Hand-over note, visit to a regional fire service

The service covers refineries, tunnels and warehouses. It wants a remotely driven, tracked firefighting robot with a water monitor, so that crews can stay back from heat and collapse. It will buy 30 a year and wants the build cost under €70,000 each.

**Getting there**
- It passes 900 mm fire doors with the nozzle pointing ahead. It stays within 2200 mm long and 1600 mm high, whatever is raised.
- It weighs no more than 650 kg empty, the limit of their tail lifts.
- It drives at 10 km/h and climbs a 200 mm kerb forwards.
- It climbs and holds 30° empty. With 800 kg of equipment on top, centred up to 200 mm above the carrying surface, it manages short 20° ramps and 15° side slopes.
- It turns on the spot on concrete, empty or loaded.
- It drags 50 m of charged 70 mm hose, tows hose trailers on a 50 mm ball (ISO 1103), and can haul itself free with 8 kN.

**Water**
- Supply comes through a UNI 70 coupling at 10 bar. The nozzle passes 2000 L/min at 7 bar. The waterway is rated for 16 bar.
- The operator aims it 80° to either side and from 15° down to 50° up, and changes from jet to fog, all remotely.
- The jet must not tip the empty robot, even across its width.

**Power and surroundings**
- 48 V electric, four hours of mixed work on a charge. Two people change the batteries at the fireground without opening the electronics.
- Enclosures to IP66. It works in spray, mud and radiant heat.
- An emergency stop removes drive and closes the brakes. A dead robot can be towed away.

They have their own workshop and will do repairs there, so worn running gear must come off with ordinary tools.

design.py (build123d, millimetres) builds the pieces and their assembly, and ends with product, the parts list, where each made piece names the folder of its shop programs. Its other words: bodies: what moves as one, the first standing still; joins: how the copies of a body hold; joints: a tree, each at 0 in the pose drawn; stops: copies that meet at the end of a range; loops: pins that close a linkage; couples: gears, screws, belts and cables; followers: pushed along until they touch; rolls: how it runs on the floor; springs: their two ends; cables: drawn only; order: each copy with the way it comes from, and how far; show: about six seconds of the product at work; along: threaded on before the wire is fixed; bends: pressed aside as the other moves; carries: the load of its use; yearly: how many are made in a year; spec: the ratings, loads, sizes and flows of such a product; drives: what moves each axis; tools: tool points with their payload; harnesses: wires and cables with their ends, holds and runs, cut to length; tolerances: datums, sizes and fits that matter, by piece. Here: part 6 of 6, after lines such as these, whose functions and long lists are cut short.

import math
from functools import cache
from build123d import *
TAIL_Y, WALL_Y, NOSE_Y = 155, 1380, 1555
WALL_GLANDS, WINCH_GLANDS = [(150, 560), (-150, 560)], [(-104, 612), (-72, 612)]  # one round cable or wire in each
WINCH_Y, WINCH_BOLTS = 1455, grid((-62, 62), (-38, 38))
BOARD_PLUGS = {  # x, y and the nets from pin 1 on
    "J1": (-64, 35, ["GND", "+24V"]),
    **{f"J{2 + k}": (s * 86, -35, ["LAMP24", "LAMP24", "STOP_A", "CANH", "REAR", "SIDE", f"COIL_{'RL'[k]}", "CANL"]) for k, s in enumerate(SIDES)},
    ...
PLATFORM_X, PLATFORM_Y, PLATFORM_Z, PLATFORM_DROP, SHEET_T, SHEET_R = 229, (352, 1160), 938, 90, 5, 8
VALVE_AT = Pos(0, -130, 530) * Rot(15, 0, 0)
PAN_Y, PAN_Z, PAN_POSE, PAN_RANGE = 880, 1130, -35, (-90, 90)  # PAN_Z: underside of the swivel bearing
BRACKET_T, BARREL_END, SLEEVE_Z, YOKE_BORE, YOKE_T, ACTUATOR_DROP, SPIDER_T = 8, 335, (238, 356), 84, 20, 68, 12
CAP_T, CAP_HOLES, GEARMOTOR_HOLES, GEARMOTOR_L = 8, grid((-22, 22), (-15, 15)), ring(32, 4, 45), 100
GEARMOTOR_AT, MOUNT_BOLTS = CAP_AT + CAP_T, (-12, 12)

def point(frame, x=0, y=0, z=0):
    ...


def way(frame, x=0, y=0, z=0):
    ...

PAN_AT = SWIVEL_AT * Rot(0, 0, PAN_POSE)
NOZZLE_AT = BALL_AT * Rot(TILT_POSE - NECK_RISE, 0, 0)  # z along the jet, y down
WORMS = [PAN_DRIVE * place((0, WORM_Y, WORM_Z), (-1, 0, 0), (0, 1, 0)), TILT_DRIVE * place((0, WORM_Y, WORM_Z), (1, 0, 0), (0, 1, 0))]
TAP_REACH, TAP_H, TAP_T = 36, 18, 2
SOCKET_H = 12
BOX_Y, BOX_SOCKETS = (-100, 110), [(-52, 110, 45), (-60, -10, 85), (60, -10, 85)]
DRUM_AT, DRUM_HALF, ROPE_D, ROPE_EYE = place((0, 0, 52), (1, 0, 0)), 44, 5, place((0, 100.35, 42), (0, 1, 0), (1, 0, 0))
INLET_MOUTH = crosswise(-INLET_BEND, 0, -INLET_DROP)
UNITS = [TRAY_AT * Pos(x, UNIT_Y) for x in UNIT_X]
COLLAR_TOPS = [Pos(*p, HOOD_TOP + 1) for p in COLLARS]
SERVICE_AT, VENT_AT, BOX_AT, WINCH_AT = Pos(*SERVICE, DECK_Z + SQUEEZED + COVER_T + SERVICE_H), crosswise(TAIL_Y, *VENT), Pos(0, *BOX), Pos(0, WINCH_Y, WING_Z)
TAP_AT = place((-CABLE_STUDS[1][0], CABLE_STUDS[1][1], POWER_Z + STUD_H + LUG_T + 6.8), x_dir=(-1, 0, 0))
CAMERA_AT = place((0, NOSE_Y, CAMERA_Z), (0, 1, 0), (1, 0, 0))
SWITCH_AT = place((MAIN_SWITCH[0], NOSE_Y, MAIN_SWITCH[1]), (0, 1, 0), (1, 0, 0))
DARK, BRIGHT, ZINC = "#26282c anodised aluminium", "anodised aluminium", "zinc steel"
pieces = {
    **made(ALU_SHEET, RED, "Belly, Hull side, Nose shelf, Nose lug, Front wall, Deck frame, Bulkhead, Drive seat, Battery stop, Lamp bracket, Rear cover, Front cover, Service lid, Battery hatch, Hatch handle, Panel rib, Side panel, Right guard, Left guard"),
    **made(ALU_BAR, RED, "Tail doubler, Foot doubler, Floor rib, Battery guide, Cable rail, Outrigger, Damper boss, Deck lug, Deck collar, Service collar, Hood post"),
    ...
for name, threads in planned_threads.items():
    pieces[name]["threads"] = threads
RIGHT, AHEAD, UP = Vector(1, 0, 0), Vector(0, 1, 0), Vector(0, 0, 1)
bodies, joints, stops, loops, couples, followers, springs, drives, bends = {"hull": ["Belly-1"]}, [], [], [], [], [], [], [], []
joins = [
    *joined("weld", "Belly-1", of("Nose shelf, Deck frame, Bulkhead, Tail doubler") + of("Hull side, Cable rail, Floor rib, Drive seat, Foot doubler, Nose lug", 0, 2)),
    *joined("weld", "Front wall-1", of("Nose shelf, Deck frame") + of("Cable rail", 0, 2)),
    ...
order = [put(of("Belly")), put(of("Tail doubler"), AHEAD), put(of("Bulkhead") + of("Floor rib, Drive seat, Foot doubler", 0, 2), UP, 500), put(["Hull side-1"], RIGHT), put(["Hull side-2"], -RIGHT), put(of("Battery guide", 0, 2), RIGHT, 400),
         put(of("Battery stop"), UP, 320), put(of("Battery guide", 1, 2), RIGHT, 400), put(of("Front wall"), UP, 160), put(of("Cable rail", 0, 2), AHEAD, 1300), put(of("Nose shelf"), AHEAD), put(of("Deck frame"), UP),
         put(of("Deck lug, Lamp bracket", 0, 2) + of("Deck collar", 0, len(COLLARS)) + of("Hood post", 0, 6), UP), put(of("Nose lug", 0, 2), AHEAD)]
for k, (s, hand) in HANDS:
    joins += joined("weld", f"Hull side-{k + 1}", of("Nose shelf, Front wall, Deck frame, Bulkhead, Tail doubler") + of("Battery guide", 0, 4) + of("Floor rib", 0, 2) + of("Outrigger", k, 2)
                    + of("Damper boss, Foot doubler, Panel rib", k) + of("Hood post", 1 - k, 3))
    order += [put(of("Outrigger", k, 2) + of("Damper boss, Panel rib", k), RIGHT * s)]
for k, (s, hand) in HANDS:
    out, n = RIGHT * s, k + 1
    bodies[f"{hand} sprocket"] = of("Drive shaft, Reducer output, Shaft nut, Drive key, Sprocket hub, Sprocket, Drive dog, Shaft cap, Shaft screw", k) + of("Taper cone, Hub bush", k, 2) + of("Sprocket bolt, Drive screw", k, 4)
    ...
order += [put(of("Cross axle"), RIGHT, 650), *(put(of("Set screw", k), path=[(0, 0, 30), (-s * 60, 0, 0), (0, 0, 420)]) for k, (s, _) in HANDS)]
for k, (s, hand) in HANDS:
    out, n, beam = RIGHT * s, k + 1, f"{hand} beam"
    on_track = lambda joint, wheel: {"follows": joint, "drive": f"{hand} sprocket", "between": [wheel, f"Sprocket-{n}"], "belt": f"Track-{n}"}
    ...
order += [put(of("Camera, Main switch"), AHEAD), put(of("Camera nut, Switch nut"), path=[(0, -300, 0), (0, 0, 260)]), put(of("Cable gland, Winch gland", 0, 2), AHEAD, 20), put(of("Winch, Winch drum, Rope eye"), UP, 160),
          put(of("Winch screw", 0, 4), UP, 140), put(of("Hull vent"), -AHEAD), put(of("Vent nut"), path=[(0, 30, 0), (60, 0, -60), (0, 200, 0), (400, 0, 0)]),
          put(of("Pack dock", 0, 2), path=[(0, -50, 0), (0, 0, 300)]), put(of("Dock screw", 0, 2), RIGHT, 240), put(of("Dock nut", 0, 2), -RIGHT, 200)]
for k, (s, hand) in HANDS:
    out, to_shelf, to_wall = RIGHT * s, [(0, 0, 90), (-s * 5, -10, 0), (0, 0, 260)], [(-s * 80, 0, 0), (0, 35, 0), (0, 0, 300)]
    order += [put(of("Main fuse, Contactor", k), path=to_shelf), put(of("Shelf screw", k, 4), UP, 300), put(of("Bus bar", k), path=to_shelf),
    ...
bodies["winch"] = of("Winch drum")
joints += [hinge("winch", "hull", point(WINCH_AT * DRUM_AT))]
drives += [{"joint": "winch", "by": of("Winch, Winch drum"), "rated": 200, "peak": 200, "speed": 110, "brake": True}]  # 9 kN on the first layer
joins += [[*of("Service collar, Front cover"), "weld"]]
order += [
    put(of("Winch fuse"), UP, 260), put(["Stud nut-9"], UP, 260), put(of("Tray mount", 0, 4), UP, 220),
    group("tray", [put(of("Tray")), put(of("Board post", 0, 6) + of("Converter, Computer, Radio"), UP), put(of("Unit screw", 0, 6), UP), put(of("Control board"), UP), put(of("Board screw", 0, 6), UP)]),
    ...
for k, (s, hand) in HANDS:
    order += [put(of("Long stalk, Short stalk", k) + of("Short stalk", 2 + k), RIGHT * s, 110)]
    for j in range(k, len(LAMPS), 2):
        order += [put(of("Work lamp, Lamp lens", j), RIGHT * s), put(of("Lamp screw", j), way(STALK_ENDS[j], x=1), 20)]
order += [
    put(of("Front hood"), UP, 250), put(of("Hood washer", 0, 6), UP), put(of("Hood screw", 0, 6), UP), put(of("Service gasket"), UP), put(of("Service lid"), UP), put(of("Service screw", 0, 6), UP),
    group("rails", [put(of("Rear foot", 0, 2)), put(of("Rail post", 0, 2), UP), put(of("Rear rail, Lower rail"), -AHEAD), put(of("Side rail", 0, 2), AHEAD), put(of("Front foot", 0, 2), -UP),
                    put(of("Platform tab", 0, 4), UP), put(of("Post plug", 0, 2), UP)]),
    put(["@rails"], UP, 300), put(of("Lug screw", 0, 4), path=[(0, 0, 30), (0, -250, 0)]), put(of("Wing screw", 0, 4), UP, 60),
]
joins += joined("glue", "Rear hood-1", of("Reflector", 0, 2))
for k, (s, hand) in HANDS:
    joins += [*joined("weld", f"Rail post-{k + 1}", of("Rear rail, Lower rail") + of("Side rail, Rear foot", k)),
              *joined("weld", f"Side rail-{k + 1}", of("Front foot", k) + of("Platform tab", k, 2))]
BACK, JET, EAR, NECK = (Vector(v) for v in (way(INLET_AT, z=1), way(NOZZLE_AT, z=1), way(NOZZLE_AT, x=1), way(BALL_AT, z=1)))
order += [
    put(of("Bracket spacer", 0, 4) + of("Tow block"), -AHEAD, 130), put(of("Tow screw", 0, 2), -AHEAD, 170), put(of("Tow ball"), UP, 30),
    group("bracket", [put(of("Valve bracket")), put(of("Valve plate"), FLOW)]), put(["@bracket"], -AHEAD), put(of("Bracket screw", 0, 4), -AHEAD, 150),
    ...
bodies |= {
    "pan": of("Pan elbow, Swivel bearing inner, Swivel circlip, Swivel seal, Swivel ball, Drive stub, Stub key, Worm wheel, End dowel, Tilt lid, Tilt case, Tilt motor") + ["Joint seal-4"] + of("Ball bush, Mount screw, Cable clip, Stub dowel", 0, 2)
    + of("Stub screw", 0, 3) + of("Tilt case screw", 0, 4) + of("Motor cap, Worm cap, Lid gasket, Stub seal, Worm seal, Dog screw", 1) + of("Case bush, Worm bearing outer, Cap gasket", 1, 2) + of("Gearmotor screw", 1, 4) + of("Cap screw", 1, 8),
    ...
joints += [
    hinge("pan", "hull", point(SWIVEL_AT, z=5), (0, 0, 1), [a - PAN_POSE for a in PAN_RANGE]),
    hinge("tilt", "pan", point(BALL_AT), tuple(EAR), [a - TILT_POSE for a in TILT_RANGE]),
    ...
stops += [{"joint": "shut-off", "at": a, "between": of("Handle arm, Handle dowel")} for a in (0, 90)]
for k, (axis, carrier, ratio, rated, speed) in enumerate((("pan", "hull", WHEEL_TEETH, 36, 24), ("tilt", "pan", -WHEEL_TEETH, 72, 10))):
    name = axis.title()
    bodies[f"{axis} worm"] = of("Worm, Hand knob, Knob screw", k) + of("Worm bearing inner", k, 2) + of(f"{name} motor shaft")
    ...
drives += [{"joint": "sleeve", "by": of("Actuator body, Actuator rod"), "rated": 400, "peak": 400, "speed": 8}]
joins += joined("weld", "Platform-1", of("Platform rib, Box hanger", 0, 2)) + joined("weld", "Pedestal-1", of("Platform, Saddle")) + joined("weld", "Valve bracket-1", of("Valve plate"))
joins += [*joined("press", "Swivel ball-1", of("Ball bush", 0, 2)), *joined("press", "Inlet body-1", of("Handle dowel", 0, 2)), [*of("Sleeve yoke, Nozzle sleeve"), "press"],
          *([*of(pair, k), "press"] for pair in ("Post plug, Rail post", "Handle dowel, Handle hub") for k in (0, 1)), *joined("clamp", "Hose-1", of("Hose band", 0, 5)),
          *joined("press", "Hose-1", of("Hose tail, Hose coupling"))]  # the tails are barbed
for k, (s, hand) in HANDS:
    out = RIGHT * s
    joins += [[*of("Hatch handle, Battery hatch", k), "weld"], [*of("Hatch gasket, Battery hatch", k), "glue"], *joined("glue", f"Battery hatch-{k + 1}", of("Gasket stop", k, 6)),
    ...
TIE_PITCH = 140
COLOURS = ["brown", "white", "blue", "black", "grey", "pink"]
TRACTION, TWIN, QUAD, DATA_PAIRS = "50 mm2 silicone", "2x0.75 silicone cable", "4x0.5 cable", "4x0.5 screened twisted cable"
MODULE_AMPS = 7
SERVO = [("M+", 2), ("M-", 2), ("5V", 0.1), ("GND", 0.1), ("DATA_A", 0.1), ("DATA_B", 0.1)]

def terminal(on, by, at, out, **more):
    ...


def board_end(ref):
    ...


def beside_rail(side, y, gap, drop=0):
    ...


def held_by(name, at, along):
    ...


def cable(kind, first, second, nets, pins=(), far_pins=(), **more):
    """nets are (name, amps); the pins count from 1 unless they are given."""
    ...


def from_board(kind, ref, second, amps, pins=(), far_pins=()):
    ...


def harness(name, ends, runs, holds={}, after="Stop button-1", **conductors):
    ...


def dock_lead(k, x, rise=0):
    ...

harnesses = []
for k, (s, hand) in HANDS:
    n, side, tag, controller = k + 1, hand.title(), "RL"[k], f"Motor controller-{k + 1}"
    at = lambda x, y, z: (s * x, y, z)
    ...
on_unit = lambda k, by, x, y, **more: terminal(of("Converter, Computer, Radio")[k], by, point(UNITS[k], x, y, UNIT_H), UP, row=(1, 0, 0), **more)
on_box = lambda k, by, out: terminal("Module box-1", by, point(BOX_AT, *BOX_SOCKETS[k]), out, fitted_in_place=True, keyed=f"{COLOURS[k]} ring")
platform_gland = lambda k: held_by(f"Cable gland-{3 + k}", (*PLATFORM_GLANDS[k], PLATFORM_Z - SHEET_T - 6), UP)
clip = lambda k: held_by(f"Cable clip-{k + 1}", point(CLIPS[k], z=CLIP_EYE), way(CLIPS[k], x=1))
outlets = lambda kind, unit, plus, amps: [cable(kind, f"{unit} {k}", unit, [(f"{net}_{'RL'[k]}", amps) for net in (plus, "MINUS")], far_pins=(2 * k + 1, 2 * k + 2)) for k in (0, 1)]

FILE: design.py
harnesses += [
    harness("Supply", {"converter 0": dock_lead(0, 16, 56), "converter 1": dock_lead(1, 16, 56), "converter": on_unit(0, "pluggable 5.08 4", -12, -14),
                       "winch plus": terminal("Winch fuse-1", "screw", point(TAP_AT, TAP_REACH, 0, TAP_H), UP), "winch minus": dock_lead(1, 48, 16),
                       **{f"winch {k}": terminal("Winch-1", "ferrule", (x, WINCH_Y - 18, z), -AHEAD) for k, (x, z) in enumerate(WINCH_GLANDS)}},
            [["converter 0", 117, "y", 230, "t1", 143, "t2", 143, "t3", 255, "g0", 48, "winch 0"], ["t3", 265, "g1", 48, "winch 1"],
             ["converter 1", 103, "y"], ["winch minus", 130, "y"], ["winch plus", 255, (-140, 735, 570), "t1"], ["t3", 180, "converter"]],
            {"y": {"at": (-40, 700, 570), "along": (-1, 2, 1)}, **{f"t{i + 1}": beside_rail(-1, y, 16) for i, y in enumerate(range(870, 1151, TIE_PITCH))},
             **{f"g{k}": held_by(f"Winch gland-{k + 1}", (x, WALL_Y + 6, z), AHEAD) for k, (x, z) in enumerate(WINCH_GLANDS)}},
            cables=outlets("2x2.5 cable", "converter", "AUX", 9), wires=[["WINCH48", "winch plus.1", "winch 0.1", "6 mm2 silicone red", 21], ["MINUS_L", "winch minus.1", "winch 1.1", "6 mm2 silicone black", 21]]),
    harness("Charging", {"socket 0": dock_lead(0, 34, 56), "socket 1": dock_lead(1, 34, 56), "socket": terminal("Charging socket-1", "ferrule", point(COLLAR_TOPS[3], z=-16), -UP, row=(1, 0, 0), pitch=5)},
            [["socket", 195, (-110, 445, 618), "t", 290, (-130, 650, 615), (-60, 680, 570), "socket 1"], ["t", 395, (-110, 665, 622), (0, 700, 600), (34, 665, 535), "socket 0"]], {"t": beside_rail(-1, 560, 16)}, cables=outlets("2x4 cable", "socket", "CHARGE", 14.4)),
    harness("24 V", {"J1": board_end("J1"), "b": on_unit(0, "XT60", 20, -40, keyed="socket insert")}, [["J1", 90, "b"]], wires=[["GND", "J1.1", "b.1", "2.5 mm2 silicone black", 16], ["+24V", "J1.2", "b.2", "2.5 mm2 silicone red", 16]]),
    harness("Main switch", {"a": terminal("Converter-1", "pluggable 3.81 2", point(UNITS[0], -20, 55, 13), AHEAD, row=(1, 0, 0)), "b": terminal("Main switch-1", "lead", point(SWITCH_AT, z=-34), -AHEAD)},
            [["a", 205, "b"]], cables=[cable(TWIN, "a", "b", [("ON", 0.1), ("ON_RETURN", 0.1)])]),
    harness("Computer", {"J12": board_end("J12"), "b": on_unit(1, "pluggable 3.81 4", -20, -16)}, [{"via": ["J12", 125, "b"], "cover": "twisted"}],
            wires=[[net, f"J12.{p}", f"b.{p}", f"0.5 mm2 {COLOURS[p - 1]}", 0.1 if "CAN" in net else 1.1] for p, net in enumerate(BOARD_PLUGS["J12"][2], 1)]),
    harness("Radio link", {"a": on_unit(1, "RJ45", 12, -14), "b": on_unit(2, "RJ45", -8, -14)}, [["a", 110, "b"]], cables=[{"kind": "Cat6", "d": 5.5, "from": "a", "to": "b", "amps": 0.2}]),
    harness("Camera link", {"a": terminal("Computer-1", "RJ45", point(UNITS[1], -20, 55, 13), AHEAD, row=(1, 0, 0)), "b": terminal("Camera-1", "RJ45", point(CAMERA_AT, z=-16), -AHEAD)}, [["a", 195, "b"]],
            cables=[{"kind": "Cat6", "d": 5.5, "from": "a", "to": "b", "amps": 0.1}]),
    harness("Deck", {"J10": board_end("J10"), "J11": board_end("J11"), "radio": on_unit(2, "SMA", 24, -40), "stop": terminal("Stop button-1", "ferrule", point(COLLAR_TOPS[0], z=-36), -UP, row=(1, 0, 0), pitch=4),
                     "aerial": terminal("Aerial-1", "lead", point(COLLAR_TOPS[1], z=-16), -UP), "box": terminal("Module socket-1", "ferrule", point(COLLAR_TOPS[2], z=-16), -UP, row=(1, 0, 0), pitch=4)},
            [["stop", 350, (20, 225, 608), (110, 360, 606), "t1", 143, "t2", 143, "t3", 143, "t4", 143, "t5", 270, (66, 1160, 570), "J10"], ["aerial", 280, (25, 320, 615), "t1"], ["box", 300, (25, 445, 614), (125, 530, 612), "t2"],
             ["t5", 295, (36, 1156, 580), "J11"], ["t5", 255, "radio"]],
            {f"t{i + 1}": beside_rail(1, y, 11, 8.5) for i, y in enumerate(range(470, 1031, TIE_PITCH))},
            cables=[from_board(QUAD, "J10", "stop", 0.3), from_board("4x1.5 screened twisted cable", "J11", "box", MODULE_AMPS), {"kind": "coax", "d": 5, "from": "radio", "to": "aerial", "amps": 0.1}]),
    harness("Module", {"a": terminal("Module socket-1", "M17 4", point(COLLAR_TOPS[2], z=SOCKET_H), UP, exit=tuple(AHEAD)), "b": terminal("Module box-1", "lead", point(BOX_AT, 0, BOX_Y[0], 45), -AHEAD)}, [["a", 190, "b"]],
            after="Hose coupling-1", cables=[cable("4x1.5 screened twisted silicone cable", "a", "b", [(net, 0.1 if "CAN" in net else MODULE_AMPS) for net in BOARD_PLUGS["J11"][2]])]),
    harness("Pan", {"a": on_box(0, "M12 8", AHEAD), "b": terminal("Pan motor-1", "lead", point(WORMS[0], z=GEARMOTOR_AT + GEARMOTOR_L), way(WORMS[0], z=1))}, [["a", 340, "g", 64, "b"]], {"g": platform_gland(0)},
            after="Hose coupling-1", cables=[cable("6x0.34 silicone cable", "a", "b", [(f"PAN_{net}", amps) for net, amps in SERVO], d=6)]),
    harness("Tilt", {"a": on_box(1, "M12 8", UP), "b": terminal("Tilt motor-1", "lead", point(WORMS[1], -20, 0, GEARMOTOR_AT + GEARMOTOR_L - 25), -UP)}, [["a", 117, "g", 365, (-90, 740, 1050), (-110, 840, 1045), "t", 200, point(PAN_AT, -60, 34, -102), point(PAN_AT, -104, 48, -82), point(PAN_AT, -113, 64, -25), "b"]],
            {"g": platform_gland(1), "t": clip(1)}, after="Hose coupling-1", cables=[cable("6x0.34 silicone robot cable", "a", "b", [(f"TILT_{net}", amps) for net, amps in SERVO], d=6)]),
    harness("Sleeve", {"a": on_box(2, "M12 4", UP), "b": terminal("Actuator body-1", "lead", point(NOZZLE_AT, 15, ACTUATOR_DROP, 155), EAR)},
            [["a", 117, "g", 360, (40, 720, 1060), (-30, 790, 1050), "t1", 255, "t2", 220, point(NOZZLE_AT, 85, 45, 110), "b"]],
            {"g": platform_gland(2), "t1": clip(0), "t2": clip(2)}, after="Hose coupling-1",
            cables=[cable("2x0.5 silicone robot cable", "a", "b", [("SLEEVE+", 0.5), ("SLEEVE-", 0.5)], d=6)]),
]

product = {
    "name": "Tracked firefighting robot with water monitor",
    "yearly": 30,
    "pieces": pieces,
    "bodies": bodies,
    "joins": joins,
    "joints": joints,
    "stops": stops,
    "loops": loops,
    "couples": couples,
    "followers": followers,
    "springs": springs,
    "bends": bends,
    "drives": drives,
    "tools": [{"on": "Nozzle barrel-1", "at": point(NOZZLE_AT, z=BARREL_END), "payload_kg": 1},  # the water that stands in the nozzle
              {"on": "Platform-1", "at": (0, 760, PLATFORM_Z), "payload_kg": 800}],
    "rolls": {"along": (0, 1, 0), "wheels": []},  # it runs on its tracks, which the sprockets drive; no wheel touches the ground
    "cables": [{"d": ROPE_D, "finish": ZINC, "through": [["hull", point(WINCH_AT * ROPE_EYE, z=z), (0, 1, 0)] for z in (-66, 0)]}],  # the winch's rope
    "harnesses": harnesses,
    "order": order,
    "tolerances": {"together": [["Drive stub", "Pan elbow"], ["Drive stub", "Tilt socket"]]},  # each stub stays with the piece that it was dowelled to
    "show": [{"move": {"right sprocket": 300, "left sprocket": 300, "roll": 720, "pan": -PAN_POSE}, "seconds": 1.6},
             {"move": {"tilt": 50, "shut-off": 90}, "light": True, "seconds": 1.4},
             {"move": {"pan": 95, "sleeve": -20}, "seconds": 1.5},
             {"move": {"pan": -10, "tilt": 20, "sleeve": 5}, "seconds": 1.8}],
    "carries": [{"on": ["Platform-1"], "newtons": 7850}],
    "spec": {"grams": 555000,
             "volts": 48, "ip": 66,
             "loads": [{"on": "Nozzle barrel-1", "newtons": 1250, "way": tuple(-JET)}, {"in": "Inlet body-1", "bar": 16}],  # the jet's reaction with 10 bar at the inlet and 7 at the nozzle; PN16
             "flows": [{"of": "water", "bar": 10, "in": point(VALVE_AT * INLET_MOUTH, z=100), "out": point(NOZZLE_AT, 18, 0, BARREL_END - 30), "open": {"shut-off": 90, "valve": 0}, "shut": {"shut-off": 0, "valve": 90}}]},
}
